A young company is setting up to clear silt from ponds, water tanks and culverts for towns and waterworks. Today the water is drained off, or people wade in with shovels and suction hoses. Its crews need a remote-controlled, tracked silt removal robot with a shore station that powers it. One operator on the bank steers it while it loosens the silt, gathers it and sends it ashore as slurry. Nobody enters the water.

The first machines must be at work this season, and what the crews learn will change the later ones. The set works outdoors in rain, on beds from soft mud to hard concrete, and travels on one small truck. The operator must be able to stop every motion from the station and from the remote control.

The site provides a 380 V, 63 A five-pole IEC 60309 connector, jet water through a 1/2 inch hose, and a shore hose with an EN 1092-1 DN100 flange (eight 18 mm holes on a 180 mm circle).

| Need | Target or limit |
|---|---|
| Volume | 60 sets a year |
| Dredging width | 900 mm |
| Slurry, as water | 80 m³/h at 20 m of head; 180 m³/h at 10 m |
| Solids passed | 30 mm |
| Silt left on a hard floor | at most 15 mm |
| Water depth | 20 m |
| Reach from the station | 40 m |
| Travel speed | at least 10 m/min |
| Slope | 20 degrees |
| Culvert opening the robot must pass | 1,100 mm wide, 850 mm high |
| Whole set, stowed | 2,100 x 1,700 x 1,900 mm high |
| Dry mass, whole set | 1,360 kg |
| Power | 30 kW |

# The design

**What the bed and the water ask**

1. **Load cases.** The two slurry duties take 4.4 kW (80 m³/h at 20 m) and 4.9 kW (180 m³/h at 10 m) in the water. I estimate the robot at 505 kg plus 40 kg of silt. On 20 degrees that pulls back with 545 × 9.81 × sin 20° = 1.8 kN. At 20 m the water presses with 2 bar.

**Power without mains voltage in the water**

2. **Oil from the shore.** The slurry pump needs 54 N m at 2,080 r/min, or 11.8 kW. A hydraulic motor for that weighs 6.4 kg. A submerged electric motor would be far heavier and take 380 V into the pond. Carrying the power pack on the robot would add 232 kg for the main motor alone. So the motor, pumps, tank and cooler stay ashore, and only oil, 24 V and control signals go down the umbilical.

3. **Two oil circuits.** A 30 kW motor turns a tandem pump of 45 and 20 cm³ at 1,470 r/min. It gives 66 L/min to the slurry pump and 29 L/min to the motions, so a jammed auger does not slow the slurry. At 16 MPa both sections take 65 × 16 / 2π / 0.9 = 184 N m, and the motor gives 195. That is 28 kW at the shaft and, with the reel, 31.5 at the plug, so the relief valves are set to 14 MPa. The parts are sized for 16. The cooler passes 0.4 kW/K, so 12 kW of losses lift the oil 30 K above the air.

4. **The robot parks under the station.** Side by side they would be 1,508 + 960 = 2,468 mm across, over the 2,100 allowed. A frame of 44.45 mm square tube carries the machinery on a platform 939 mm above the ground. The robot on the bay's floor reaches 781 mm.

**Gathering silt down to the concrete**

5. **Auger, hood and blade.** Flights of 184 mm with opposite hands feed the middle. The end plates run on the floor as skids. Between them, behind the flights, a blade runs about 10 mm up. It reaches down to the skids at full depth, because corners raked by 40 mm would leave silt at both ends. The guard's foot lies 596 mm ahead of the head's pivot and 106 below it, and the pivot 220 above the floor. With the head 8 degrees down, the guard thus ends 220 − 106 cos 8° − 596 sin 8° = 32 mm up. A foot on the floor would keep 30 mm stones out and push thin silt ahead. The pump draws through two mouths in the blade's foot, one on each side of the auger's drive.

6. **The auger is driven from within.** A motor on the end plate would stand about 120 mm outside it and leave that strip of silt along every wall. Instead, motor and bevel gearbox sit behind the hood, and a 16B chain (10:13) runs in a sealed case between a long and a short drum. At the auger's peak of 440 N m the chain pulls 440 / 0.053 = 8.3 kN, and it breaks at 60. The gearbox then carries 440 / 1.3 = 338 N m, against its rating of 340; at the valves' 14 MPa it is 296. A needle bearing and a 6910 take the chain's pull, and a 6007 carries each end of the auger.

7. **Slurry pump on the head.** This keeps the suction path to a short duct. A 200 mm impeller has a rim speed of 21.8 m/s, and u²/2g gives 24 m at shut-off. The impeller is cast 42CrMo4, machined and then hardened to 50 HRC. High-chrome iron would outlast it. The casing is ductile iron with a 10 mm wall, and a replaceable wear plate lines its inlet.

8. **Lift.** Two cylinders of 40 mm bore and 25 mm rod raise the head on their rod side, with 10.7 kN each at 14 MPa. Their lever is shortest with the head right down, at 269 mm, which leaves 5.8 kN m. The head, pump and silt need less than 1 kN m; the rest breaks the head out of mud. Check valves hold it.

**Crawling and steering**

9. **Track drive.** Each sprocket has its own 315 cm³ motor, so counter-rotation steers. Its rated 500 N m on a pitch radius of 137.5 mm gives 3.6 kN a side, or 7.3 kN in all, against 1.8 on the slope. The motor's own bearings carry the sprocket; its maker must confirm them for the belt's 2 × 7.4 = 14.8 kN at full recoil.

10. **Idler recoil.** A stone between belt and wheel must not tear the belt, so the idler can give way by 30 mm. Reversing at rated torque loads it with 2 × 3.64 = 7.3 kN, so the spring is caged at 7.5. At the motor's 700 N m peak the load is 10.2 kN, and the idler gives way by about 11 mm. At full recoil each 6206 bearing carries 7.4 kN, against a static rating of 11.2.

11. **Valves in oil.** Four proportional valves and their driver board sit in an oil-filled box on the deck. Two bladders keep its pressure near the water's, so the sheet walls need not resist depth.

**Hoses, umbilical and stopping**

12. **Reel.** Four hoses and a cable form a 60 mm umbilical of 50 m. Twelve turns in three layers on a 300 mm drum hold 54 m. The gearmotor's 600 N m pulls 2 kN at the outer layer; dragging all 125 kg at a friction of 0.8 takes 1 kN. A level wind lays the turns. Safety edges guard the rollers below.

13. **Slurry hose.** A corrugated 4 inch hose runs in a flat arch from the pump to an outlet welded into the rear plate, so the shore hose pulls on the chassis and not on the pump.

14. **Stop circuit.** The door's red buttons, the rear mushroom, the remote, the safety edges and the oil thermostat all drop one relay. It cuts the main motor, the reel and both valve boards. The cooler's guarded fans run on; a contactor that stops them isn't in the model yet.

**Making 60 a year**

- Chassis, hood, arms, track frames, tank and station: laser-cut and bent sheet or sawn tube, welded. No tooling waits, and a changed hole is a changed file. The bores for the auger's bearings and the pivots are cut after welding, because welding moves them.
- Shafts, pins, rollers and housings: turned from bar.
- Casing, impeller and idlers: sand-cast, with draft and 3 mm of stock on machined faces. Their curved shapes justify a pattern.
- Chain case: milled aluminium. Manifolds: aluminium bar, sawn and drilled.
- Motors, oil pump, cylinders, valves, tracks, chain, bearings, seals, reel gearmotor and switchgear: bought.

**Assembly and service**

1. Weld the frames, bore the head's seats in line, and paint.
2. Build the wheels, tensioner, motor and belt into each track unit.
3. Fit valves and driver board to the deck, and screw it to the chassis. Add lamps and water pipe.
4. Build the pump. Fit chain drive, drums, pump, spray bar and guard to the head.
5. Pin the head to the chassis, clamp on the slurry hose, bolt on the tracks, and lay the oil and water hoses.
6. Equip the station, wire and flush it, and connect the umbilical. Close the valve box over its wired board and fill it with oil, close the panels, and drive the robot in.

With its hoses off, four M10 screws release the pump to reach impeller and wear plate. They sit under the head, which a burst cylinder hose would drop, so two 1 t chains, packed with the set but not in the model yet, lock it up first. With the head right up and the station stopped, each is shackled short from a hood lug to the cylinder lug above it, with long D shackles, because the lugs reach up to 47 mm past their holes. Together they carry less than 1 / 0.24 = 4.2 kN. A roof hatch opens over filler, filter and strainer.

**Check against the brief**

| Target | Verdict |
|---|---|
| 60 a year | Not shown: the processes suit a set every 365 / 60 = 6 days, but the hours for each, and delivery times for this season, have to be worked out |
| 900 mm width | Met at the guard and the end plates, 900; the flights inside reach about 820 |
| Slurry duties | To be tested. At 14 MPa the pump's motor gives 50 N m instead of 58, so the estimates fall from 23 m to at least 23 × 50 / 54 = 21 m at 80 m³/h, and from 13 m at 200 to 13 × 50 / 58 = 11 m at 185 |
| 30 mm solids | To be tested. On a hard floor a 30 mm stone fits under the guard, which ends 32 mm up, and the smallest mouth behind it is 35 mm high. Whether stones lying under the flights reach the mouths is to be tested |
| 15 mm left | To be tested. The blade runs about 10 mm up over 884 mm, from skid to skid, and thin silt reaches it under the guard. Along a wall it misses 480 − 442 = 38 mm, because the bearing housings with their grease nipples stand out, and the tracks reach 470; if that strip counts, the housings must be sunk and the head made wider than the tracks |
| 20 m depth | To be tested; the lip seals of wheels, auger and chain case are rated 5 bar |
| 40 m reach | Met in shallow water: 50 m, less about 4 m in the station and on the drum, is 46. Not shown at full depth: √(40² + 20²) = 45 m leaves little slack, and a steep wall needs a longer umbilical |
| 10 m/min | Met: the tracks reach 15; the reel's inner layer pays out 11.3 |
| 20 degree slope | Pull is ample, 7.3 kN against 1.8 and 1 for the umbilical; grip to be tested |
| Soft mud | To be tested: the tracks press with 545 × 9.81 / (2 × 0.2 × 1.008) = 13 kPa; if they sink, they need wider belts |
| Rain | To be tested, as the station's panels have open vents |
| Culvert | Met: 960 x 734 mm in 1,100 x 850 |
| Stowed size | Met: about 1,830 x 1,508 x 1,705 mm, within 2,100 x 1,700 x 1,900 |
| 1,360 kg | Missed: about 1,542 kg estimated, 13% over. Can your truck carry the extra 182 kg, or must they come off? |
| 380 V, 30 kW | Not shown: the estimate is within 5% of the limit. At 14 MPa the pumps take 28 × 14 / 16 = 24.5 kW, which is 24.5 / 0.93 = 26.3 at the plug; the reel adds 1.4, the fans 0.5 and the 24 V supply 0.4, which makes 28.6. The draw is to be measured; over 30, the relief valves must be set lower |
| Site connections | Met: DN100 flange, 63 A inlet, 1/2 inch tail |
| Stops | Missed for the cooler's fans; the rest is provided, to be tested. The tracks have no brakes: if they creep on a slope against shut valves, they need them |

**Weak spots still open**

- On a hard floor the flights stay about 60 mm up, so only the blade and the pump's suction move what lies there. If the heap ahead of the blade stays over 15 mm when the robot stops, the auger must sit lower. Larger stones come in from below, in a soft bed.
- Full auger speed takes 21 L/min and full travel 11, more than the 29 there are. Travel slows while the auger runs at full speed.
- The slurry hose bends on about three diameters with the head right down, so it is cut to length on the machine.

Besides the weight and the fans, one need is missed: the auger can turn in air, where a hand fits under the guard. The gap is 32 mm on a floor and about 220 with the head right up. A water switch must bar the auger there. Its level has to be worked out, above the auger yet low enough for a shallow culvert, and so has a circuit in which one failed contact or wire can't free the auger. The model that follows doesn't have this switch, and the machine can't be released before it is in. The weight waits for your answer.

design.py (build123d, millimetres) builds the pieces and their assembly, and ends with product, the parts list, where each made piece names the folder of its shop programs. Its other words: bodies: what moves as one, the first standing still; joins: how the copies of a body hold; joints: a tree, each at 0 in the pose drawn; flexible: thin and springy; stops: copies that meet at the end of a range; loops: pins that close a linkage; couples: gears, screws, belts and cables; springs: their two ends; cables: drawn only; order: each copy with the way it comes from, and how far; show: about six seconds of the product at work; set: formed after fitting; yearly: how many are made in a year; spec: the ratings, loads, sizes and flows of such a product; drives: what moves each axis; tools: tool points with their payload; tolerances: datums, sizes and fits that matter, by piece. Part 1 of 7:

FILE: design.py
"""Tracked silt removal robot, 900 mm size, parked under its hydraulic power station."""

from collections import Counter, namedtuple
from functools import cache
from math import acos, asin, atan2, cos, degrees, hypot, pi, radians, sin, sqrt, tan

from build123d import *


def both(half):
    return -half, half


def polar(r, angle, about=(0, 0)):
    return about[0] + r * cos(radians(angle)), about[1] + r * sin(radians(angle))


def row(count, pitch, middle=0):
    return [middle + (k - (count - 1) / 2) * pitch for k in range(count)]


def grid(xs, ys):
    return [(x, y) for x in xs for y in ys]


def circle_of(count, diameter, first=0):
    return [polar(diameter / 2, first + 360 * k / count) for k in range(count)]


# ---- Stock sheet and plate, clearance holes, pipe threads
T1, T2, T3, T5, T6, T8, T10, T13, T16, T19 = 1.52, 1.9, 3.04, 4.76, 6.35, 7.94, 9.53, 12.7, 15.88, 19.05
G18, G14, G38, G12, G34 = 9.728, 13.157, 16.662, 20.955, 26.441  # ISO 228 ports G1/8, G1/4, G3/8, G1/2 and G3/4
CLEAR = {3: 3.4, 4: 4.5, 5: 5.5, 6: 6.6, 8: 9, 10: 11, 12: 13.5, 16: 17.5, 20: 22}
PITCH = {3: 0.5, 4: 0.7, 5: 0.8, 6: 1, 8: 1.25, 10: 1.5, 12: 1.75, 16: 2, 20: 2.5, G18: 0.907, G14: 1.337, G38: 1.337, G12: 1.814, G34: 1.814}
CORE = {3: 2.5, 4: 3.3, 5: 4.2, 6: 5, 8: 6.8, 10: 8.5, 12: 10.2, G18: 8.8, G14: 11.8, G38: 15, G12: 19, G34: 24.5}
CLINCH_HOLE, RIVET_HOLE, RIVET_HEAD, SOCKET_HOLE, SOCKET_L = {4: 5.4, 6: 8.7}, 9, 1, 27, 15  # for press nuts, rivet nuts M6 and weld sockets G1/2
GASKET, THIN_GASKET, CORD, SQUEEZED = 2, 1, 2, 0.8  # flat gaskets and O-rings are drawn free, in gaps of 80 %
X, Y, Z = Vector(1, 0, 0), Vector(0, 1, 0), Vector(0, 0, 1)
SIDES = (-1, 1)
STOCK = 3  # on the machined faces of castings
EDGE_BREAK = 0.25  # on the cut edges of sheets that a hand meets

KEEPER_D, HOSE_END, TEE_REACH = 38, 45, 52  # keeper discs on pins and shaft ends; lengths of hose ends
THIN, LEAD, MOTOR_LEAD, MAINS = 6.5, 12, 21, 26  # cables; the last two 4 x 10 and 5 x 16 mm2
WIRE_2, WIRE_6, WIRE_10, WIRE_16 = 4, 5.5, 6.5, 8  # single cores of 2.5, 6, 10 and 16 mm2
HOSE_6, HOSE_12, HOSE_19, HOSE_32 = 13, 20, 28, 42  # hoses by their bore
GLAND = {12: (15, THIN), 16: (20, WIRE_16), 20: (24, LEAD), 32: (36, MOTOR_LEAD), 40: (46, MAINS)}

# ---- Robot frame: x across, y rearward from the guard, z up from the ground
PARKED_AT, PARKED_TURN = (-95, -50), -5

# ---- Tracks
TRACK_X, TRACK_W, LINK, LINKS, TEETH = 370, 200, 72, 40, 12
WHEEL_Z, BELT_IN, BELT_OUT, HORN_H = 170, 130, 150, 20
HORN_X, WINDOW_L = (15, 33), 38
LUG_LINE, LUG_W = [(98, 14), (62, -10), (18, 2)], 32
PITCH_R = TEETH * LINK / 2 / pi
IDLER_Y = 456  # with all its take-up used, the belt's lugs pass 6 behind the lowered hood
SPROCKET_Y = IDLER_Y + (LINKS - TEETH) * LINK / 2
ROLLER_Y, ROLLER_D, ROLLER_WAIST = row(3, 3 * LINK, 846), 92, (48, 35)  # two treads straddle the horns and run on the belt's plain inner face
ROLLER_Z = WHEEL_Z - BELT_IN + ROLLER_D / 2
FRAME_HALF, FRAME_Y, FRAME_Z = 92, (365, 1227), (135, 292)
FRAME_NOSE = (85, 205)  # the slope's run and the level of its foot: the nose stays inside the belt at full recoil
FRAME_WINDOW, FRAME_DRAIN = (742, 251, 75, 38), (10, 153)  # a drain hole over each roller
WEB_Y, WEB_Z, WEB_NOTCH = (424, 1215), (141, 265), (54, 639)
WEB_WINDOWS, INNER_WINDOWS = ((684, 1014), (1064, 1178)), ((529, 665), (800, 1022), (1059, 1125))  # they let the silt out
BULKHEAD_Y, INNER_END, EAR_HALF = WEB_Y[1] - 16, 1262, 70  # the rear bulkhead carries the motor's plate
RIB_END, RIB_Z = SPROCKET_Y - 66, (162, 228)  # two ribs take the belt's pull on that plate
SKID_X, SKID_W, SKID_Y, SKID_RAMP = 65, 30, (810, 1110), 65  # two skids carry the upper run beside its horns
RAIL_X = 72
RECOIL, TAKE_UP = (0, 30), 20  # the idler gives way rearward, and is set forward as the belt wears
FORK_Y, FORK_PLAY, FORK_LEAD = IDLER_Y + 153, 1.5, 14  # play on each side, for two weldments
FORK_HALF = FRAME_HALF - FORK_PLAY
# From each seat outward: bearing, seal, grit collar. The rollers run on 6204; the idler on 6206, which bear 11.2 kN at rest against 7.4 at full recoil
Wheel = namedtuple("Wheel", "seat axle outside width sleeve shoulder half")
ROLLER_HUB, IDLER_HUB = Wheel(41, 20, 47, 14, 25, 25.4, RAIL_X), Wheel(21, 30, 62, 16, 38, 38.1, FORK_HALF - T6)
SEAL_W, SEAL_ROOM, AXLE_GROOVE = 7, 11, (2.5, 8, 2)  # the O-ring's groove: its floor under the axle's diameter, distance from the bearing, width
HUB_HALF, HUB_R, RIM_HALF = IDLER_HUB.seat + IDLER_HUB.width + SEAL_ROOM, 42, 12  # the idler's
SHOULDER_D, SHOULDER_L, SHOULDER_IN, SHOULDER_THREAD = 16, 20, 14, 18  # ISO 7379: the shoulders pass the fork's cheeks into the axle, and bear in shear
ROD_Z = (WEB_Z[0] + T5 + WEB_Z[1]) / 2
# 242 N/mm, caged at 7.5 kN: above twice the belt's rated pull, 7.3 kN; 705 MPa at full recoil. A grease cylinder ahead of it sets the belt's tension
SPRING_Y, SPRING_L, SPRING_FREE, SPRING_D, SPRING_WIRE, SPRING_COILS = FORK_Y + 179, 250, 281, 100, 18, 8
RAM_D, ADJUSTER_D, ADJUSTER_Y, GREASE_Y, ROD_L, ROD_IN = 30, 48, (FORK_Y + 50, SPRING_Y - T8), SPRING_Y - 42, 350, 24
PAD_Y, PAD_Z = (730, 1195), 215
PAD_BOLTS = grid(both(35), both(30))
SAE_PILOT, SAE_CIRCLE = 82.55, 106.4  # SAE J744 A flange of the orbital motors
MOTOR_BOLTS = circle_of(4, SAE_CIRCLE, 45)
MOTOR_NOSE, MOTOR_SHAFT, HUB_L, HUB_FLANGE = 12, 58, 28, 12
MOTOR_FACE, INNER_FACE = MOTOR_NOSE + HUB_L + T19 / 2, FRAME_HALF + T8  # the sprocket stands over the motor's key
SPROCKET_BOLTS, SPROCKET_PILOT, SPROCKET_TIP = circle_of(6, 88), 62, 147
TRACK_PORTS = [(-50, y, -160) for y in both(20)]

# ---- Chassis and deck
BODY_HALF, BODY_Y, BODY_Z = 400, (665, 1525), (395, 530)
WALL_X, WALL_LOW = TRACK_X - INNER_FACE - T19, FRAME_Z[0]
DECK_Z = BODY_Z[1] - T3
DECK_SCREWS = grid(both(372), row(4, 260, sum(BODY_Y) / 2))
MIDDLE_Y = 1260  # the middle bulkhead
OUTLET, OUTLET_Y, PIPE_D, PIPE_WALL = (40, 250), (1512, 1639), 114.3, 3  # 4 inch pipe
OUTLET_COLLAR_D, OUTLET_FLANGE_Y = 164, 1625  # the outlet is welded into the rear plate, which takes the shore hose's drag and twist
SLURRY_BORE, SLURRY_HOSE, TAIL_L = 102, 120, 85  # corrugated 4 inch hose with a wire helix
SLURRY_ARCH = [(0, 931, 236), (38, 1147, 275)]  # 674 long between its tails: it bends on 3 diameters or more over the whole lift
HOSE_WAY, HOSE_WAY_AT = 170, (37, 256)  # through the middle bulkhead
PIVOT, PIVOT_PIN = (590, 220), 25
ARM_X, BOSS_X = (177, 205), (173, 209)
TONGUE_X, BRACE_L, BRACE_Z = 156, 120, (155, 285)  # two braces behind each pair of pivot lugs
CYLINDER_X, CYLINDER_TOP, CYLINDER_EYE, CYLINDER_PIN = 300, (535, 525), (248, 352), 20
EYE_W, LUG_PLAY, LUG_R = 30, 1, 28
GUSSET, TOWING_EYE = (220, 115), (BODY_Y[1] + 45, 340)
HOSE_WINDOW = (340, 76, 470)  # width, height and level in the front plate
LAMP_X, LAMP_Y, LAMP_Z, LAMP_D, LAMP_L = 206, 715, 591, 95, 60
LAMP_SCREWS = [(x, LAMP_Y + 35) for x in both(20)]
WATER_X, WATER_Y, WATER_D, WATER_WALL = 312, (670, 1600), 21.3, 2.8  # 1/2 inch pipe
CLAMP_Y, CLAMP_H, CLAMP_BOLTS = (720, 1060, 1480), 18, both(16.5)  # DIN 3015 clamps, group 3
BOX_HALF, BOX_Y, BOX_H, BOX_RIM = 215, (1000, 1450), 190, 25
BOX_SCREWS = [*grid(both(BOX_HALF + 13), row(6, 94, sum(BOX_Y) / 2)), *grid(row(4, 92), (BOX_Y[0] - 13, BOX_Y[1] + 13))]
BOX_PLUGS, BOX_DRAIN = ((170, 1410), (-170, 1410)), (185, 1412)  # filler and vent end flush with the lid's underside, the drain with the deck's top

# ---- Valve manifold, four stations to ISO 4401-03
MANIFOLD_Y, MANIFOLD = 1140, (260, 114.3, 60)
STATIONS = row(4, 50, -25)
VALVE_P, VALVE_T, VALVE_AB = (10.4, 0), (-10.4, 0), [(0, y) for y in both(8.75)]
VALVE_BOLTS = [(-15.5, -21.5), (-16.25, 19), (16.25, 19), (15.5, -21.5)]
GALLERY_Y, GALLERY_Z, GALLERY_D, WORK_PORT_Y, FEED_PORTS = 33, 36, 17, 15.5, [(90, y) for y in both(28)]
WORK_PORTS = grid(STATIONS, both(WORK_PORT_Y))
PLUG_DEPTH = {G12: 13, G18: 9}
MANIFOLD_SCREWS, BACKING_RIM = [*grid(row(5, 58), both(43)), (118, 0)], 12  # they draw deck and gasket to the manifold through a backing plate
BULKHEAD_Z, BULKHEAD = 462, (220, 57.15, 38.1)
BULKHEAD_PORTS = [(-66, G34), (-22, G12), (22, G12), (66, G34)]  # slurry pressure, drain, motion pressure, return
BULKHEAD_SCREWS = grid(both(98), both(17))
BOARD, BOARD_AT = (160, 100), (0, 1370)
BOARD_SCREWS = [*grid(both(75), both(45)), (0, -9)]
OUTPUTS, OUTPUT_Y = row(10, 13), -43  # the board's terminals: a lamp, eight coils, a lamp
INPUTS, INPUT_Y = (-45, 20), 43  # supply and RS-485
GLANDS, REAR_GLAND_X = [(12, -175, 1330), (20, -140, 1405), (12, 175, 1330)], -150
HOLDING_VALVE, HOLDING_OUT, HOLDING_IN = (-120, 880), row(4, 22), both(20)
COMPENSATORS = [(x, 1052) for x in both(166)]  # the valve box is filled with oil; two bladders take up its swelling and keep it near the water's pressure
HOSE_HOLE, LAMP_HOLE = (120, 10, 890), (14, LAMP_Y + 120)

# ---- Head, from the auger's axis
AUGER, HEAD_HALF, END_R = (113, 220), 450, 138
END_SKID = (-139, (84, -166))  # the end plates run on the bed: the level of their toe, and their heel behind the blade
HOOD_R, HOOD_TOP, HOOD_LOW = 105, 48, -56  # the hood lies 8 off the flights between these angles, runs on flat to the guard's top, and is open to the bed
# Behind the auger a blade scrapes the bed, 10 above a floor on which the end plates stand. The pump draws through two mouths in its foot, one on each side of the chain case
SOLE_TILT, SOLE_Z, BLADE_Y, MOUTH_TOP = 4, -150, 80, -99  # along the suction duct's floor, which falls to the rear
BRANCH, BRANCH_X, BRANCH_Z, BRANCH_ANGLE = 50.8, 305, -112, 42  # a square tube from the short drum to the duct
STAY_X, STAY_W, STAY_Z = both(125), 30, -106  # two stays back the guard's sill
BEAM_AT, BEAM_H, BEAM_HALF, LUG_RIB = 41, 40, 335, (20, -40)  # a beam on the hood's top ties the lugs to the arms; each lug runs on round the hood as a rib
HOOD_HALF = HEAD_HALF - T8
GUARD_LINE = [(-7, 165), (-119, 8), (-119, -106)]  # it ends 32 above a hard floor, and lets stones of 30 in
SLOT_COLUMNS, SLOT_W = row(32, 26.5), 14
SLOT_ROWS = [(row(3, 57, 93), 48), (row(2, 40, 46), 29)]  # from the knee: up the slope, down the front
GUARD_SCREW_X, GUARD_SCREW_ROWS, GUARD_END_SCREWS, GUARD_END_X = row(8, 103), (184, 96), (76, 56), 431
GUARD_WINDOW = (420, 174, 86)
ARM_LINE = [(522, -50), (522, 20), (410, 262), (287, 292)]
ARM_BEND = 12
LIFT = (-14, 10)
PIN_PLAY = 0.1
CYLINDER_SHUT, STROKE, BARREL_D, BARREL_L, CYLINDER_PORTS = 283, 120, 50, 240, (45, 196)
SPRAY, SPRAY_HALF, NOZZLE_X, NOZZLE_DIP, SPRAY_CLAMP_X = (39, 242), 400, row(4, 236), 36, both(85)
STAND_Y, STAND_W = 56, 125

# ---- Auger and its drive
DRUM_D, DRUM_WALL, FLIGHT_D, FLIGHT_PITCH = 76.2, 4.8, 184, 140
LONG_DRUM, SHORT_DRUM, HUB_RIM, CROSS_AT = (-414, 172), (265, 414), 6, 35  # the short drum's hub shields the chain cover's seal
SHAFT_D, SHAFT_END, JOURNAL, PLUG_L, SEAL_LAND = 38.1, 461.5, 448, 60, 32
HOUSING_D, HOUSING_H, HOUSING_PILOT, HOUSING_SEAT = 102, 20, 72, 13
HOUSING_BOLTS, HOUSING_BORE, BEARING_SEAT = circle_of(6, 86), 62.02, 61.98  # 62 G7, in which the 6007s slide; 62 N7, for the pump's 6206 and 7206
# A shim under each housing takes up the weldments' lengths: it sets the sprocket in line, and leaves this float at each bearing
END_FLOAT, SHIM_T = 0.3, T2
HOUSING_NOSE, CLIP_GROOVE = 425.5, (65, 445.4, 2.15)  # DIN 472 62 x 2 backs two seals; grease from the nipple lifts their lips, and flushes the gap round the grit collar
# ISO 606 16B-1 breaks at 60 kN: 9 times the rated pull, and 8 times the pull at which the relief valve stalls the auger
CHAIN_PITCH, CHAIN_ROLLER, CHAIN_PLATE, CHAIN_WIDTHS = 25.4, 15.88, 21, (17.02, 35.4)
CHAIN_TEETH, CHAIN_LINKS, CHAIN_SLACK, CHAIN_ANGLE = (13, 10), 32, 0.55, 20
CHAIN_SPAN = (CHAIN_LINKS - sum(CHAIN_TEETH) / 2) * CHAIN_PITCH / 2 - CHAIN_SLACK
CHAIN_R = [CHAIN_PITCH / 2 / sin(pi / teeth) for teeth in CHAIN_TEETH]
DRIVE = polar(CHAIN_SPAN, CHAIN_ANGLE)
CASE_R, CASE_WALL, CASE_FLOOR, CASE_H, CASE_FILL = (78, 66), 10, 8, 46, (175, 0)  # filled with fluid grease
CASE_SLOT, FILLER_T = (BOSS_X[1] - 1.5, 274), 10  # in the hood
CHAIN_X = BOSS_X[1] + (CASE_FLOOR + CASE_H + SQUEEZED * THIN_GASKET) / 2
SHOE_AT, SHOE_L, SHOE_H, SHOE_FLOOR, SHOE_SCREW_L = 135, 90, 6.5, 3.5, 45  # two screws set a shoe against the slack run's rollers
SHOE_SCREWS = row(2, 30, SHOE_AT)
CASE_SEAL, CASE_BOSS, SLEEVE_D, SLEEVE_X, SLEEVE_BOLT = 72, (80, 18), 50, (175, 264), 195  # two seals 50 x 72 x 7; bearing 6910 in the boss
COVER_BORE = 62  # the cover's seal backs on this shoulder
NEEDLE_SEAT, NEEDLE_SHOULDER, NEEDLE_X, SPLINE = 46.98, 43, (198, 215), (26, 30, 6)  # 47 N7 for NA4906, between shoulders in the arm and the case; ISO 14, 6 x 26 x 30
SPLINE_PLAY = 0.2  # the hardened sprocket centres on the splines' root, and its grooves are broached this much wider
FACE_GROOVE = (84, 3.175)  # middle diameter and width, for an O-ring round the gearbox's screws
GEARBOX_X, GEARBOX_D, GEARBOX_NECK, GEARBOX_CIRCLE, MOTOR_LEAN = 125, 134, 70, 66, 27
GEARBOX_BOLTS, SUNK_HEAD = circle_of(4, GEARBOX_CIRCLE, 45), 17.92  # ISO 10642 M8
GEARBOX_DOWELS, DOWEL_IN = circle_of(2, GEARBOX_CIRCLE), (32, 8)  # in the boss and in the gearbox: they take its 340 N m of reaction at 100 MPa of shear
AUGER_PORTS, PORT_TURN, PORT_PAD, PORT_LEVEL = both(20), 11, 56, 58

# ---- Slurry pump, along its shaft from the volute's middle
PUMP, PUMP_LEAN, VOLUTE_TURN = (308, -40), 15, -15
SPIRAL_R, SPIRAL_STEP, PASSAGE_HALF, VOLUTE_WALL, VOLUTE_HALF = 111, 14, 30, 10, 50  # the wall is half as thick as the seat ring and the top boss
NOZZLE_AT, NOZZLE_L, NOZZLE_R, NOZZLE_FLANGE = -127, 190, (35, 48), 164
CUTWATER, SPIGOT_BORE, LEAD_IN = (-84, 70), 62, (2.5, 20)  # ISO 3601-2: length and angle of the lead-in for the seal plate's O-ring
NOZZLE_BOLTS = [polar(72, angle) for angle in (30, 150, 210, 330)]
VOLUTE_FEET = [polar(r, angle) for r, angle in ((132, 105), (140, 50), (152, -25), (166, -118))]
IMPELLER_D, EYE_D, WEAR_D, WEAR_RIM, RIM_ROOM = 200, 100, 206, (216, 6), 4  # the core leaves this room round the shroud
EYE_FLARE = 6  # the wear plate's eye opens toward the vanes, so that a ball of 40 turns round the hub
# Backward vanes, 30 degrees at the inlet and 25 at the rim, which pass a ball of 40. At 2080 r/min: 25 m shut off, 23 m at 80 m3/h; on the relief valve, 11 m at 185
VANES, VANE_INLET, VANE_ANGLES, VANE_HALF = 4, 42, (30, 25), 5.5
DUCT_HALF, DUCT_END = 85, 365
BEND_R, BEND_ANGLE, CUFF_L, BAND_W = 102, 40, 66, 24  # the hose leaves on a flat arch
SEAL_PLATE_TOP, SEAL_HOUSING_TOP, BEARING_HOUSING_TOP = 62, 165, 305
THRUST_AT, UPPER_BEARING_AT, COUPLING_AT, PUMP_SHAFT = 129, 225, 243, (-4, 272)
SEAL_BOLTS, COLUMN_BOLTS, PUMP_MOTOR_BOLTS = circle_of(4, 144, 45), circle_of(6, 112, 30), circle_of(4, 85, 45)
PUMP_MOTOR_H, MOTOR_PLUG_Z, MOTOR_PLUG_TURN = 190, (90, 114), -125
COLUMN_D, COLUMN_Z, COLLAR_D, LIFTING_EYE_Z = 90, (177, 283), 104, 293  # the bearing housing has a rib and a lifting eye on each side

# ---- Station: x from its middle, y from the front panel
WIDTH, LENGTH, HEIGHT, BAY, TUBE, TUBE_WALL, TUBE_R = 1500, 1700, 1700, 890, 44.45, 3, 4
SKIN = T2 + RIVET_HEAD  # the panels lie on the heads of rivet nuts
POST_X, POST_Y = WIDTH / 2 - SKIN - TUBE / 2, (SKIN + TUBE / 2, LENGTH - SKIN - TUBE / 2)
RAIL_Z = (BAY + TUBE / 2, HEIGHT - SKIN - TUBE / 2)
END_RAIL_L, SIDE_RAIL_L = 2 * POST_X - TUBE, POST_Y[1] - POST_Y[0] - TUBE
PLATFORM = BAY + TUBE + T5
FLOOR_BEARERS, DECK_BEARERS = row(3, 410, LENGTH / 2), (350, 800, 1190)
PANEL_Z = (BAY + HEIGHT) / 2
VENT, VENT_ROWS = (76, 20), row(12, 56.5, PANEL_Z)
FRONT_VENTS, SIDE_VENTS = row(6, 96.5, -401), row(12, 133, LENGTH / 2)
END_RAIL_SCREWS, SIDE_RAIL_SCREWS = row(6, 260), row(6, 296)
END_POST_SCREWS, SIDE_POST_SCREWS = row(4, 180, PANEL_Z), row(4, 210, PANEL_Z)
LID_SCREWS = (row(3, 600), row(3, 660))  # the roof's, on end and side rails
WINDOW_X, WINDOW_Z = (96, 702), (1040, 1553)

# ---- Cabinet, from the middle of its front
CABINET, CABINET_AT = (590, 250, 480), (397, 4, 1290)  # depth
DOOR, DOOR_DEEP, DOOR_GAP, HINGE_IN = (524, 428), 20, 2, (14, 11)
DOOR_CORNER, DOOR_SEAL, SEAL_LAP = 4.7, (13, 4), 0.5  # the tray's corners are welded shut; a rubber frame behind the opening presses on its rim
BUTTONS, LOCK = grid(row(5, 59, 8), (-42, -120)), (234, -5)
CHASSIS_Y, CHASSIS_PLATE = 225, (500, 420)  # the mounting plate
DIN_RAILS, DIN_L, CABINET_BOARD = (145, -15), 480, (130, -145)
CABINET_FEET = grid(both(200), (70, 190))
CABINET_GLANDS = {-166: 12, -136: 12, -92: 32, -36: 32, 10: 20, 50: 20, 90: 20, 126: 12, 161: 16}  # place and size
GLAND_Y, CABLE_HOLDER, TERMINAL_AT = 170, (-195, -80), 0.45  # wires enter a device at this share of its depth
PLATE_STUD, DOOR_STUD, PLATFORM_STUD = (-215, -180), (-190, -170), (470, 90)  # earth
# Width, height and depth, and the order on the two rails
SWITCHGEAR = {"Circuit breaker": (90, 90, 72), "Auxiliary breaker": (54, 90, 72), "Phase monitor": (23, 90, 90), "Power supply": (86, 124, 128), "Radio receiver": (106, 90, 58), "Star-delta timer": (23, 90, 90),
              "Stop relay": (23, 90, 110), "Valve contactor": (45, 78, 95), "Contactor": (55, 112, 115), "Overload relay": (55, 100, 110), "Reel inverter": (72, 128, 130), "Terminal strip": (108, 48, 48), "End clamp": (10, 48, 36)}
ON_RAILS = (["End clamp", "Circuit breaker", "Auxiliary breaker", "Phase monitor", "Star-delta timer", "Stop relay", "Valve contactor", "Radio receiver", "Power supply", "End clamp"],
            ["End clamp", "Contactor", "Contactor", "Contactor", "Overload relay", "Reel inverter", "Terminal strip", "End clamp"])

# ---- On the platform
# Both pump sections at 16 MPa take 184 N m, 28 kW
MAIN_MOTOR, MOTOR_H, MOTOR_L, MOTOR_FOOT = (-495, 840), 200, 700, 25  # IEC 200L B35, 30 kW; the place of its flange
MOTOR_FEET, FLANGE_BOLTS = grid(both(159), (-133, -438)), circle_of(4, 350, 45)
BELL_L, OIL_PUMP_L = 190, 210
TANK, TANK_AT = (580, 600, 600), (380, 610)
TANK_FEET = grid(both(200), both(325))
TANK_FITTINGS = {"Return filter": (-170, 180), "Suction strainer": (-170, -180), "Breather": (200, -220)}
FITTING_BOLTS, HATCH, HATCH_AT = circle_of(4, 104, 45), 260, (110, 110)
HATCH_BOLTS, LEVEL_GAUGE, DRAIN, LEAK_PORT = circle_of(8, HATCH + 26), (SIDE_VENTS[3] - TANK_AT[1], VENT_ROWS[8] - PLATFORM - T8), (-200, 26), (-60, 255)  # the level is read through a vent
BLOCK, BLOCK_AT, BLOCK_GALLERIES, BLOCK_Z = (127, 130, 88.9), (-110, 600), ((-30, G34), (30, G12)), (55, 22)
BLOCK_SCREWS, GAUGE_Y, CHAMBER_DEPTH = grid(both(48), both(50)), 42, 42
# The cooler blows out through a grille in the rear panel, against which it is sealed: at 0.4 kW/K, 12 kW of losses lift the oil 30 K over the air
COOLER, COOLER_CORE, COOLER_FANS, COOLER_SEAL = (290, 94, 675), (266, 50, 626), (194, 482), 6  # the core's width, bottom and top
COOLER_AT = (-550, LENGTH - T2 - SQUEEZED * COOLER_SEAL - COOLER[1] / 2)
COOLER_FEET, COOLER_PORTS, COOLER_PORT_Z = grid(both(110), (-66, -16)), row(3, -80), 650
GRILLE, GRILLE_SLOTS = (82, 11), grid(row(3, 90), row(37, 15.5, sum(COOLER_CORE[1:]) / 2))
THERMOSTAT = (-200, 250)  # in the tank's side
REEL, REEL_X, REEL_D, REEL_CORE, UMBILICAL = (1290, 1318), (-300, 420), 730, 300, 60  # its SAE 100R17 hoses bear a radius of 120
REEL_SEAM, REEL_SLOT = 0.2, (16, 130)  # half angles of seam and slot, and the slot's length; the umbilical's inner end goes through it to the union
STAND_X, STAND_FOOT, STAND_HALF, BLOCK_H, BLOCK_BOLTS = (-400, 490), 245, 40, 47.6, 63.5  # UCP207
REEL_BOLTS, GEARMOTOR_X, GEARMOTOR_BOLTS = circle_of(4, 130, 45), (565, 695), circle_of(4, 130, 45)
UNION_PORTS, UNION_END = row(4, 36, -22), 48
# The rotor's four outlets and its plug stand outside the reel's flange, where a spanner reaches them; elbows lead the hoses through it into the drum
UNION_OUTLETS, UNION_PLUG, OUTLET_R, OUTLET_OFF, PLUG_AT = {0: G12, 90: G34, 180: G12, 270: G34}, 135, 66, 24, (50, 35)
REEL_HOLE, REEL_HOLE_R = 56, 114
TETHER = (sum(REEL_X) / 2, REEL[0] + REEL_CORE / 2 + 2.5 * UMBILICAL)  # where the umbilical comes down
WIND, WIND_X, WIND_FEET, WIND_ROD, WIND_ROLLERS = (1650, 1069), (-364, 484), (-90, -50), -89, -44  # the level wind moves it one diameter for each turn of the reel
WIND_PITCH, WIND_ROLLER, WIND_TEETH, WIND_TIP, WIND_CHAIN_X = 12.7, 8.51, 19, 3, 545  # ISO 606 08B-1
FAIRLEAD_R, FAIRLEAD_D, FAIRLEAD_Z = 3 * UMBILICAL, 60, 1000  # three rollers turn it forward under the platform, on this radius
FAIRLEAD = [polar(FAIRLEAD_R - (UMBILICAL + FAIRLEAD_D) / 2, angle, (TETHER[1] - FAIRLEAD_R, FAIRLEAD_Z)) for angle in row(3, -32, -47)]
FAIRLEAD_X, TETHER_SLOT = (REEL_X[0] - 10, REEL_X[1] + 10), (1455, 1640)
# An apron ahead of the rollers and one behind the umbilical each carry a safety edge: a hand that the umbilical takes along stops the reel
NIP_GUARD_Y, NIP_GUARD, NIP_GLAND = (1394, 1632), (32, 56), (600, 1600)
SAFETY_EDGE, SAFETY_EDGE_Y, SAFETY_EDGE_SCREWS = (724, 36, 26), 16, row(3, 320)
INLET, ANTENNA, REAR_STOP, REAR_GAUGE = (630, 1100), (487, 1605), (450, 1480), (-350, 1560)
ROOF_HATCH, ROOF_HATCH_AT, ROOF_HATCH_SCREWS = (520, 560), (390, 600 - LENGTH / 2), grid(both(275), both(200))  # over filler, filter and strainer
INLET_SCREWS = grid(both(45), both(45))


# ======== Shapes that many pieces share


def on(origin=(0, 0, 0), z=Z, x=None):
    """A place whose z axis points along z."""
    z = Vector(z).normalized()
    return Location(Plane(origin, x_dir=x or (X if abs(z.X) < 0.9 else Y), z_dir=z))


def across(x, y=0, z=0):
    """The place of a plate that is drawn as seen from the side, and whose thickness runs from x to the right."""
    return on((x, y, z), X, Y)


def facing(y, x=0, z=0):
    """The place of a plate that is drawn as seen from the front, and whose thickness runs from y to the front."""
    return on((x, y, z), -Y, X)


def outline(corners):
    """A face through corners (x, y), rounded where a radius follows."""
    if sum(a[0] * b[1] - a[1] * b[0] for a, b in zip(corners, [*corners[1:], corners[0]])) < 0:
        corners = corners[::-1]
    points, runs = [Vector(*c[:2]) for c in corners], []
    for k, corner in enumerate(corners):
        p = points[k]
        a, b = (points[k - 1] - p).normalized(), (points[(k + 1) % len(points)] - p).normalized()
        r, half = corner[2] if len(corner) > 2 else 0, radians(a.get_angle(b)) / 2
        runs.append((p + a * (r / tan(half)), p + (a + b).normalized() * (r / sin(half) - r), p + b * (r / tan(half))) if r else (p,))
    edges = []
    for run, following in zip(runs, runs[1:] + runs[:1]):
        if len(run) == 3:
            edges.append(Edge.make_three_point_arc(*run))
        if (following[0] - run[-1]).length > 1e-6:
            edges.append(Edge.make_line(run[-1], following[0]))
    return Face(Wire(edges))


def mirrored(half):
    """Corners on the right side, with their twins on the left."""
    return [*half, *[(-c[0], *c[1:]) for c in reversed(half)]]


def shifted(line, by):
    """The open line moved to its left."""
    points = [Vector(*p[:2]) for p in line]
    lefts = [Z.cross(b - a).normalized() for a, b in zip(points, points[1:])]
    moves = [lefts[0], *[(a + b) / (1 + a.dot(b)) for a, b in zip(lefts, lefts[1:])], lefts[-1]]
    return [tuple(p + m * by)[:2] for p, m in zip(points, moves)]


def folded(line, t, r):
    """The section of sheet that lies to the left of line, bent with inner radius r."""
    turns = [(b[0] - a[0]) * (c[1] - b[1]) - (b[1] - a[1]) * (c[0] - b[0]) for a, b, c in zip(line, line[1:], line[2:])]
    near = [0, *[r + t * (turn > 0) for turn in turns], 0]
    far = [0, *[r + t * (turn < 0) for turn in turns], 0]
    return outline([(*p, k) for p, k in zip(line, near)] + [(*p, k) for p, k in zip(shifted(line, t), far)][::-1])


def chamfered(steps):
    """Corners (diameter, z) as (radius, z), each cut off where a chamfer follows."""
    points, out = [Vector(s[0] / 2, s[1]) for s in steps], []
    for k, step in enumerate(steps):
        p, ends = points[k], (points[k - 1], points[(k + 1) % len(points)])
        out += [p + (q - p).normalized() * step[2] for q in ends] if len(step) > 2 else [p]
    return [(round(p.X, 4), round(p.Y, 4)) for p in out]


def section(steps):
    """The half section of a round piece, to be revolved about z."""
    return Plane.XZ * outline(chamfered(steps))


def rod(d, length, start=(0, 0, 0), way=Z, mode=Mode.ADD):
    add(Solid.make_cylinder(d / 2, length, Plane(start, z_dir=way)), mode=mode)


def drill(d, depth, start=(0, 0, 0), way=Z):
    rod(d, depth, start, way, Mode.SUBTRACT)


def oil_way(d, depth, start, way, point=118):
    """It ends in the drill's point."""
    revolve(on(start, way) * section([(0, 0), (d, 0), (d, depth), (0, depth + d / 2 / tan(radians(point / 2)))]), Axis(start, way), mode=Mode.SUBTRACT)


def tap(d, depth, start, way):
    """A blind tapped hole, drilled two pitches deeper."""
    drill(d, depth, start, way)
    drill(CORE[d], depth + 2 * PITCH[d], start, way)


def block(xs, ys, zs, r=0, mode=Mode.ADD):
    """A box between limits, with upright edges of radius r."""
    face = outline([(xs[0], ys[0], r), (xs[1], ys[0], r), (xs[1], ys[1], r), (xs[0], ys[1], r)])
    add(Solid.extrude(Pos(0, 0, zs[0]) * face, Z * (zs[1] - zs[0])), mode=mode)


def holes(d, spots):
    with Locations(*spots):
        Circle(d / 2, mode=Mode.SUBTRACT)


def break_edges(part, size, facets=1):
    """The cut edges on both sides of a sheet, which is flat or bent into so many facets."""
    if size:
        sides = part.faces().filter_by(GeomType.PLANE).sort_by(SortBy.AREA)[-2 * facets:]
        bends = part.faces().filter_by(GeomType.CYLINDER).sort_by(SortBy.AREA, reverse=True)[:2 * facets - 2]
        chamfer([edge for edge, count in Counter(edge for face in sides + bends for edge in face.edges()).items() if count == 1], size)


def broken_slot(shape, t, edge):
    """The room of a slot through a sheet, with its edges broken."""
    with BuildPart(mode=Mode.PRIVATE) as rim:
        block(both(60), both(60), (0, t))
        extrude(shape, amount=t, mode=Mode.SUBTRACT)
        break_edges(rim, edge)
    return Solid.make_box(110, 110, t, Plane((-55, -55, 0))) - rim.part


def hexagon(flats, length, start=(0, 0, 0), way=Z, mode=Mode.ADD):
    face = on(start, way) * outline(circle_of(6, flats / cos(pi / 6)))
    add(Solid.extrude(face, Vector(way).normalized() * length), mode=mode)


def keyseat(width, d, z0, z1, depth):
    """A DIN 6885 A keyseat on the +x side of a shaft along z."""
    face = outline([(-width / 2, z0, width / 2), (width / 2, z0, width / 2), (width / 2, z1, width / 2), (-width / 2, z1, width / 2)])
    return Solid.extrude(across(d / 2 - depth) * face, X * width)


def bent(corners, r):
    """A path through corners in space, with bends of radius r."""
    with BuildLine() as path:
        FilletPolyline(*corners, radius=r)
    return path.wire()


def along(path, d, bore=0):
    """A round rod or tube along a path."""
    start = Plane(path @ 0, z_dir=path % 0)
    inner = [Wire.make_circle(bore / 2, start)] if bore else []
    return Solid.sweep(Face(Wire.make_circle(d / 2, start), inner), path)


def turned(steps):
    with BuildPart() as part:
        revolve(section(steps), Axis.Z)
    return part.part


# ======== Standard parts


@cache
def cap_screw(d, length):  # ISO 4762
    head, key = {5: (8.5, 4), 6: (10, 5), 8: (13, 6), 10: (16, 8), 12: (18, 10)}[d]
    with BuildPart() as part:
        revolve(section([(0, -length), (d, -length, 0.6), (d, 0), (head, 0), (head, d, d / 12), (0, d)]), Axis.Z)
        hexagon(key, d / 2, (0, 0, d), -Z, Mode.SUBTRACT)
    return part.part


@cache
def make_gearbox_screw():  # ISO 10642 M8 x 55
    with BuildPart() as part:
        revolve(section([(0, -55), (8, -55, 0.6), (8, 4 - SUNK_HEAD / 2), (SUNK_HEAD, 0), (0, 0)]), Axis.Z)
        hexagon(5, 3, way=-Z, mode=Mode.SUBTRACT)
    return part.part


@cache
def make_shoulder_screw():  # ISO 7379
    tip = -SHOULDER_L - SHOULDER_THREAD
    with BuildPart() as part:
        revolve(section([(0, tip), (12, tip, 0.8), (12, -SHOULDER_L), (SHOULDER_D - 0.04, -SHOULDER_L, 0.4), (SHOULDER_D - 0.04, 0), (24, 0), (24, 11, 0.8), (0, 11)]), Axis.Z)
        hexagon(8, 6, (0, 0, 11), -Z, Mode.SUBTRACT)
    return part.part


@cache
def make_grease_nipple():  # DIN 71412 A M6
    with BuildPart() as part:
        revolve(section([(0, -5), (6, -5, 0.5), (6, 3), (4.5, 5), (6.5, 7), (6.5, 8), (3, 10), (0, 10)]), Axis.Z)
        hexagon(7, 3)
    return part.part


@cache
def hex_bolt(d, length):  # ISO 4017
    flats, high = {6: (10, 4), 8: (13, 5.3), 10: (16, 6.4), 12: (18, 7.5), 16: (24, 10)}[d]
    with BuildPart() as part:
        revolve(section([(0, -length), (d, -length, 0.6), (d, 0), (0, 0)]), Axis.Z)
        hexagon(flats, high)
    return part.part


@cache
def button_screw(d, length):  # ISO 7380
    head, high, key = {3: (5.7, 1.65, 2), 4: (7.6, 2.2, 2.5), 5: (9.5, 2.75, 3), 6: (10.5, 3.3, 4), 8: (14, 4.4, 5)}[d]
    with BuildPart() as part:
        revolve(section([(0, -length), (d, -length, d / 10), (d, 0), (head, 0), (head, 0.15 * high), (0.8 * head, 0.65 * high), (0.5 * head, high), (0, high)]), Axis.Z)
        hexagon(key, high / 2, (0, 0, high), -Z, Mode.SUBTRACT)
    return part.part


@cache
def nut(d, flats, high, collar=0):  # ISO 4032, DIN 929; ISO 7040 has a collar
    with BuildPart() as part:
        hexagon(flats, high)
        rod(flats - 1.2, high + collar)
        drill(d, high + collar)
    return part.part


@cache
def press_nut(d, body, high):
    shank = CLINCH_HOLE[d]
    return turned([(d, -0.9), (shank, -0.9), (shank, 0), (body, 0), (body, high), (d, high)])


@cache
def make_rivet_nut():
    """As set in a tube's wall."""
    wall = -TUBE_WALL
    return turned([(7, RIVET_HEAD), (13, RIVET_HEAD), (13, 0), (RIVET_HOLE, 0), (RIVET_HOLE, wall), (12, wall), (12, wall - 1.5), (RIVET_HOLE, wall - 1.5), (RIVET_HOLE, -12), (6, -12), (6, wall - 1.5), (7, wall - 1.5)])


@cache
def make_stand_off():
    return turned([(0, 0), (4.2, 0), (4.2, 10), (3, 10), (3, 3), (0, 3)])


@cache
def make_weld_socket():  # DIN 2986
    return turned([(G12, 0), (26.6, 0), (26.6, -SOCKET_L), (G12, -SOCKET_L)])


@cache
def pin(d, length):  # threaded rod, ISO 4026 set screw
    with BuildPart() as part:
        revolve(section([(0, -length), (d, -length, 0.6), (d, 0), (0, 0)]), Axis.Z)
    return part.part


@cache
def ring(inside, outside, width, edge=0):  # a washer, a seal's seat, a bearing's ring
    return turned([(d, z, edge) if edge else (d, z) for d, z in ((inside, 0), (outside, 0), (outside, width), (inside, width))])


@cache
def lip_seal(shaft, bore, width):
    """Sizes of DIN 3760, with a short lip for pressure. Its open side, +z, faces the water."""
    with BuildPart() as part:
        revolve(section([(shaft, 0.6), (shaft + 9, 0.6), (shaft + 10, 0), (bore + 0.2, 0), (bore + 0.2, width), (bore - 3, width), (bore - 3, 2.5), (shaft + 4, 2.5), (shaft + 4, width - 1), (shaft, width - 1)]), Axis.Z)
    return part.part


@cache
def o_ring(bore, cord):
    with BuildPart() as part:
        Torus((bore + cord) / 2, cord / 2)
    return part.part


@cache
def key(width, high, length):  # DIN 6885 A, as it lies in a keyseat whose floor is x = 0
    with BuildPart() as part:
        add(keyseat(width, 0, 0, length, 0))
        block((high, width + 1), both(width), (0, length), mode=Mode.SUBTRACT)
    return part.part


@cache
def hose_end(thread):
    """An ISO 1179 stud, which is screwed in first, and the hose's swivel nut and swaged ferrule; drawn as one."""
    flats, ferrule = {G38: (22, 21), G12: (27, 23), G34: (32, 31)}[thread]
    with BuildPart() as part:
        rod(thread, 12, way=-Z)
        hexagon(flats, 10)
        rod(thread, 12)
        hexagon(flats, 8, (0, 0, 12))
        rod(ferrule, HOSE_END - 20, (0, 0, 20))
        drill(max(thread - 10, 9), HOSE_END + 12, (0, 0, -12))
    return part.part


@cache
def socket_plug(thread):  # DIN 906
    length, key = {G18: (8, 5), G14: (10, 7), G12: (10, 10)}[thread]
    with BuildPart() as part:
        add(pin(thread, length))
        hexagon(key, length / 2, way=-Z, mode=Mode.SUBTRACT)
    return part.part


@cache
def dowel(d, length):  # ISO 2338
    return turned([(0, 0), (d, 0, 0.4), (d, length, 0.4), (0, length)])


@cache
def make_tee_hose_end():
    with BuildPart() as part:
        add(hose_end(G34))
        rod(15, 30, (0, 0, 28), X)
        rod(23, 29, (TEE_REACH - 29, 0, 28), X)
        drill(10, TEE_REACH, (0, 0, 28), X)
    return part.part


@cache
def gland(size):  # EN 62444, pitch 1.5
    flats, cable_d = GLAND[size]
    with BuildPart() as part:
        rod(size, 11, way=-Z)
        hexagon(flats, 5)
        revolve(section([(0, 5), (flats, 5), (flats, size / 2 + 10), (size, size / 2 + 16), (0, size / 2 + 16)]), Axis.Z)
        drill(cable_d + 0.2, 60, (0, 0, -11))
    return part.part


@cache
def gland_nut(size):
    with BuildPart() as part:
        hexagon(size + 6, 5)
        drill(size, 5)
    return part.part


@cache
def grommet(hole, sheet):
    bore, rim = hole - 5, hole + 6
    return turned([(bore, -2), (hole + 2, -2, 1), (hole + 2, 0), (hole, 0), (hole, sheet), (rim, sheet), (rim, sheet + 2, 1), (bore, sheet + 2)])


@cache
def edge_guard(length, high, sheet):
    """A rubber channel round a slot's edge."""
    with BuildPart() as part:
        for grown, z0, z1 in ((10, -2, 0), (0, 0, sheet), (10, sheet, sheet + 2)):
            with BuildSketch(Plane.XY.offset(z0)):
                SlotOverall(length + grown, high + grown)
                SlotOverall(length - 4, high - 4, mode=Mode.SUBTRACT)
            extrude(amount=z1 - z0)
    return part.part


@cache
def make_keeper():
    with BuildPart() as part:
        with BuildSketch():
            Circle(KEEPER_D / 2)
            holes(CLEAR[8], [(0, 0)])
        extrude(amount=T5)
    return part.part


# ======== Track units


def on_track(run):
    """The place on the belt's back, so far along the pitch line from the first roller: x across, y along, z outward."""
    straight, bow = SPROCKET_Y - IDLER_Y, pi * PITCH_R
    run = (run + ROLLER_Y[0] - IDLER_Y) % (LINKS * LINK)
    if run < straight:
        y, angle = IDLER_Y + run, 0
    elif run < straight + bow:
        y, angle = SPROCKET_Y, (run - straight) / PITCH_R
    elif run < 2 * straight + bow:
        y, angle = SPROCKET_Y - (run - straight - bow), pi
    else:
        y, angle = IDLER_Y, (run - 2 * straight) / PITCH_R
    return Pos(0, y, WHEEL_Z) * Rot(X=degrees(angle) + 180) * Pos(0, 0, BELT_OUT)


@cache
def make_track():
    middle, span = (IDLER_Y + SPROCKET_Y) / 2, SPROCKET_Y - IDLER_Y
    lugs = []
    for side in SIDES:
        line = [(side * x, y) for x, y in LUG_LINE]
        foot = outline(shifted(line, LUG_W / 2) + shifted(line, -LUG_W / 2)[::-1])
        lug = Solid.extrude_taper(Pos(0, 0, -4) * foot, Z * (WHEEL_Z - BELT_OUT + 4), 14)
        lugs += [on_track((k + 0.25 * side) * LINK) * lug for k in range(LINKS)]
    thick = BELT_OUT - BELT_IN
    flank = outline(mirrored([(16, 3 - thick), (10, -thick - HORN_H)]))
    horns = [on_track(k * LINK) * Solid.extrude(across(x) * flank, X * (HORN_X[1] - HORN_X[0])) for k in range(LINKS) for x in (HORN_X[0], -HORN_X[1])]
    window = Pos(-HORN_X[0] + 1, -WINDOW_L / 2, -thick - 5) * Solid.make_box(2 * HORN_X[0] - 2, WINDOW_L, thick + 6)
    with BuildPart() as part:
        with BuildSketch(Plane.YZ):
            with Locations((middle, WHEEL_Z)):
                SlotCenterToCenter(span, 2 * BELT_OUT)
                SlotCenterToCenter(span, 2 * BELT_IN, mode=Mode.SUBTRACT)
        extrude(amount=TRACK_W / 2, both=True)
        add([on_track((k + 0.5) * LINK) * window for k in range(LINKS)], mode=Mode.SUBTRACT)
        add(lugs + horns)
        block(both(TRACK_W / 2), (0, 2 * middle), (0, 2 * WHEEL_Z), mode=Mode.INTERSECT)
    return part.part


def frame_side(rear):
    """A side plate's sketch, with the slot in which the idler's screw slides."""
    add(outline([(FRAME_Y[0], FRAME_Z[0], 15), *rear, (FRAME_Y[0] + FRAME_NOSE[0], FRAME_Z[1], 30), (FRAME_Y[0], FRAME_NOSE[1], 15)]))
    with Locations((IDLER_Y + (RECOIL[1] - TAKE_UP) / 2, WHEEL_Z)):
        SlotOverall(RECOIL[1] + TAKE_UP + 24, 25 + 2 * FORK_PLAY, mode=Mode.SUBTRACT)


@cache
def make_frame_outer_plate(edge=EDGE_BREAK):
    with BuildPart() as part:
        with BuildSketch():
            frame_side([(FRAME_Y[1], z, 5) for z in FRAME_Z])
            with Locations(FRAME_WINDOW[:2]):
                RectangleRounded(*FRAME_WINDOW[2:], 4, mode=Mode.SUBTRACT)
            holes(FRAME_DRAIN[0], [(y, FRAME_DRAIN[1]) for y in ROLLER_Y])
        extrude(amount=T3)
        break_edges(part, edge)
    return part.part


@cache
def make_frame_inner_plate():
    with BuildPart() as part:
        with BuildSketch():
            frame_side([(INNER_END, z, 10) for z in FRAME_Z])
            for ys in INNER_WINDOWS:
                with Locations((sum(ys) / 2, ROD_Z)):
                    RectangleRounded(ys[1] - ys[0], 84, 25, mode=Mode.SUBTRACT)
        extrude(amount=T8)
    return part.part


@cache
def make_motor_plate():
    root, end, low, high = BULKHEAD_Y + T8, SPROCKET_Y + EAR_HALF, WHEEL_Z - EAR_HALF, WHEEL_Z + EAR_HALF
    floor, roof = WEB_Z[0] + T5 + 0.5, WEB_Z[1] - 0.5
    with BuildPart() as part:
        with BuildSketch():
            add(outline([(root, floor), (root + 25, floor, 30), (RIB_END, low, 50), (end, low, 25), (end, high, 25), (RIB_END, high, 50), (root + 25, roof, 30), (root, roof)]))
            with Locations((SPROCKET_Y, WHEEL_Z)):
                holes(SAE_PILOT + 0.45, [(0, 0)])
                holes(13, MOTOR_BOLTS)
            with Locations(((root + RIB_END) / 2, sum(RIB_Z) / 2)):
                SlotOverall(130, 40, mode=Mode.SUBTRACT)
        extrude(amount=T13)
    return part.part


@cache
def make_motor_rib():
    root, wide = BULKHEAD_Y + T8, FRAME_HALF - MOTOR_FACE
    with BuildPart() as part:
        extrude(outline([(0, root + 8), (8, root), (wide - 8, root), (wide, root + 8), (wide, INNER_END), (10, RIB_END, 4), (0, RIB_END)]), amount=T6 / 2, both=True)
    return part.part


@cache
def make_track_skid():
    foot, top = WEB_Z[1] + T5, WHEEL_Z + BELT_IN - T5
    line = [(SKID_Y[0] - SKID_RAMP, foot), (SKID_Y[0], top), (SKID_Y[1], top), (SKID_Y[1] + SKID_RAMP, foot)]
    with BuildPart() as part:
        extrude(across(0) * folded(line, T5, 8), amount=SKID_W / 2, both=True)
    return part.part


@cache
def make_frame_web():
    half, end = WEB_NOTCH
    with BuildPart() as part:
        with BuildSketch():
            add(outline(mirrored([(half, end, 15), (half, WEB_Y[0], 4), (FRAME_HALF, WEB_Y[0]), (FRAME_HALF, WEB_Y[1])])))
            for ys in WEB_WINDOWS:
                add(outline(mirrored([(47, y, 20) for y in ys])), mode=Mode.SUBTRACT)
        extrude(amount=T5)
    return part.part


@cache
def make_frame_bulkhead():
    with BuildPart() as part:
        with BuildSketch():
            add(outline(mirrored([(FRAME_HALF - 8, WEB_Z[0] + T5), (FRAME_HALF, WEB_Z[0] + T5 + 8), (FRAME_HALF, WEB_Z[1] - 8), (FRAME_HALF - 8, WEB_Z[1])])))
            holes(CLEAR[20], [(0, ROD_Z)])
        extrude(amount=T8)
    return part.part


@cache
def make_roller_rail():
    low, waist = ROLLER_Z - 20, WEB_Z[0] - 14
    lobes = [c for y in ROLLER_Y for c in ((y - 40, waist, 8), (y - 16, low, 14), (y + 16, low, 14), (y + 40, waist, 8))]
    with BuildPart() as part:
        with BuildSketch():
            add(outline([(ROLLER_Y[0] - 46, WEB_Z[0]), *lobes[1:-1], (ROLLER_Y[-1] + 46, WEB_Z[0])]))
            holes(CLEAR[10], [(y, ROLLER_Z) for y in ROLLER_Y])
        extrude(amount=T6)
    return part.part

@cache
def make_frame_pad():
    with BuildPart() as part:
        with BuildSketch():
            RectangleRounded(110, 100, 10)
            holes(12, PAD_BOLTS)
        extrude(amount=T19)
    return part.part


def symmetric(half):
    """Steps of a round piece above z = 0, with their twins below."""
    return [*half, *[(s[0], -s[1], *s[2:]) for s in reversed(half)]]


def hub_bore(hub):
    """N7, for the bearing and its seal."""
    bore = hub.outside - 0.02
    return [(bore, hub.seat + hub.width + SEAL_ROOM, 1), (bore, hub.seat), (hub.outside - 6, hub.seat)]


ROLLER_BORE, HUB_BORE = hub_bore(ROLLER_HUB), hub_bore(IDLER_HUB)
ROLLER_HALF = ROLLER_BORE[0][1]
ROLLER = symmetric([ROLLER_WAIST, (ROLLER_D, ROLLER_WAIST[1], 2), (ROLLER_D, ROLLER_HALF - 6, 2), (60, ROLLER_HALF - 6), (60, ROLLER_HALF, 1), *ROLLER_BORE])


@cache
def make_roller():
    with BuildPart() as part:
        revolve(section(ROLLER), Axis.Z)
    return part.part


def idler_casting():
    """Stock is left on the tread and the hub's ends."""
    rim, end = BELT_IN + STOCK, HUB_HALF + STOCK
    half = [(rim, RIM_HALF, 2), (BELT_IN - 16, RIM_HALF, 3), (BELT_IN - 19, 6, 4), (HUB_R, 6, 8), (HUB_R - (end - 6) * tan(radians(2)), end), (0, end)]
    with BuildPart() as part:
        revolve(Plane.XZ * outline([(rim + 0.4, 0), *symmetric(half)]), Axis.Z)
        for x, y in circle_of(5, 156):
            add(Pos(x, y) * Solid.revolve(section([(0, -8), (47, -8), (46, 0), (47, 8), (0, 8)]), 360, Axis.Z), mode=Mode.SUBTRACT)
    return part.part


IDLER_BORE = symmetric([(0, HUB_HALF), (HUB_BORE[0][0] + 2, HUB_HALF), (HUB_BORE[0][0], HUB_HALF - 1), *HUB_BORE[1:]])


@cache
def make_idler():
    with BuildPart() as part:
        add(idler_casting())
        rod(2 * BELT_IN, 2 * HUB_HALF, -Z * HUB_HALF, mode=Mode.INTERSECT)
        revolve(section(IDLER_BORE), Axis.Z, mode=Mode.SUBTRACT)
    return part.part


def axle_steps(hub):
    end, d = hub.half - 0.3, hub.axle - 0.02
    middle = [(0, end - SHOULDER_IN), (SHOULDER_D, end - SHOULDER_IN), (SHOULDER_D, end, 0.5)] if hub is IDLER_HUB else [(0, end)]
    return symmetric([*middle, (d, end, 0.8), (d, hub.seat), (hub.shoulder, hub.seat, 0.3)])


def axle(hub, screw, depth):
    under, at, wide = AXLE_GROOVE
    with BuildPart() as part:
        revolve(section(axle_steps(hub)), Axis.Z)
        for side in SIDES:
            near, far = [side * (hub.seat + hub.width + at + z) for z in both(wide / 2)]
            revolve(section([(hub.axle - under, near), (hub.shoulder, near), (hub.shoulder, far), (hub.axle - under, far)]), Axis.Z, mode=Mode.SUBTRACT)
            tap(screw, depth, Z * side * (hub.half - 0.3), -Z * side)
    return part.part


def sleeve_steps(hub):
    """The seal runs on it. Its collar shuts the hub's mouth but for a greased gap, which keeps the grit off the lip."""
    length, bore, collar, neck = hub.half - hub.seat - hub.width, hub.axle + 0.1, hub.outside - 1, hub.sleeve + 1
    return [(bore, 0, 0.6), (hub.sleeve, 0, 0.6), (hub.sleeve, SEAL_W + 1), (collar, SEAL_W + 1, 0.3), (collar, SEAL_ROOM, 0.3), (neck, SEAL_ROOM), (neck, length, 0.5), (bore, length, 0.3)]


def sleeve(hub):
    with BuildPart() as part:
        revolve(section(sleeve_steps(hub)), Axis.Z)
    return part.part


@cache
def make_roller_axle():
    return axle(ROLLER_HUB, 10, 22)


@cache
def make_idler_axle():
    return axle(IDLER_HUB, 12, SHOULDER_IN + SHOULDER_THREAD + 3)


@cache
def make_roller_sleeve():
    return sleeve(ROLLER_HUB)


@cache
def make_idler_sleeve():
    return sleeve(IDLER_HUB)


FORK_H = WEB_Z[1] - WEB_Z[0] - T5 - 2 * FORK_PLAY


@cache
def make_fork_cheek():
    back = FORK_Y + T10 - IDLER_Y
    with BuildPart() as part:
        with BuildSketch():
            add(outline(symmetric([(-28, FORK_H / 2, 8), (back, FORK_H / 2), (back + FORK_LEAD, FORK_H / 2 - 6)])))
            holes(SHOULDER_D, [(0, WHEEL_Z - ROD_Z)])
        extrude(amount=T6)
    return part.part


@cache
def make_fork_back():
    with BuildPart() as part:
        with BuildSketch():
            Rectangle(2 * (FORK_HALF - T6), FORK_H)
            holes(20.5, [(0, 0)])
        extrude(amount=T10)
    return part.part


@cache
def make_adjuster_barrel():
    """Along z from the fork's back; the grease valve points along x, to the window in the frame."""
    mouth, end, valve = [y - FORK_Y - T10 for y in (*ADJUSTER_Y, GREASE_Y)]
    with BuildPart() as part:
        revolve(section([(RAM_D, mouth), (ADJUSTER_D, mouth, 2), (ADJUSTER_D, end, 1), (20, end), (20, end - ROD_IN - 2), (0, end - ROD_IN - 2), (0, valve + 3), (RAM_D, valve + 3)]), Axis.Z)
        rod(14, 30, (20, 0, valve), X)
        hexagon(17, 18, (50, 0, valve), X)
        rod(6.5, 12, (68, 0, valve), X)  # DIN 71412 nipple
    return part.part


@cache
def make_adjuster_ram():
    with BuildPart() as part:
        revolve(section([(0, -32), (20, -32, 1), (20, 0), (RAM_D, 0), (RAM_D, 95, 1), (0, 95)]), Axis.Z)
    return part.part


@cache
def make_spring_seat():
    with BuildPart() as part:
        with BuildSketch():
            Circle(SPRING_D / 2 + 2)
            holes(20.5, [(0, 0)])
        extrude(amount=T8)
    return part.part
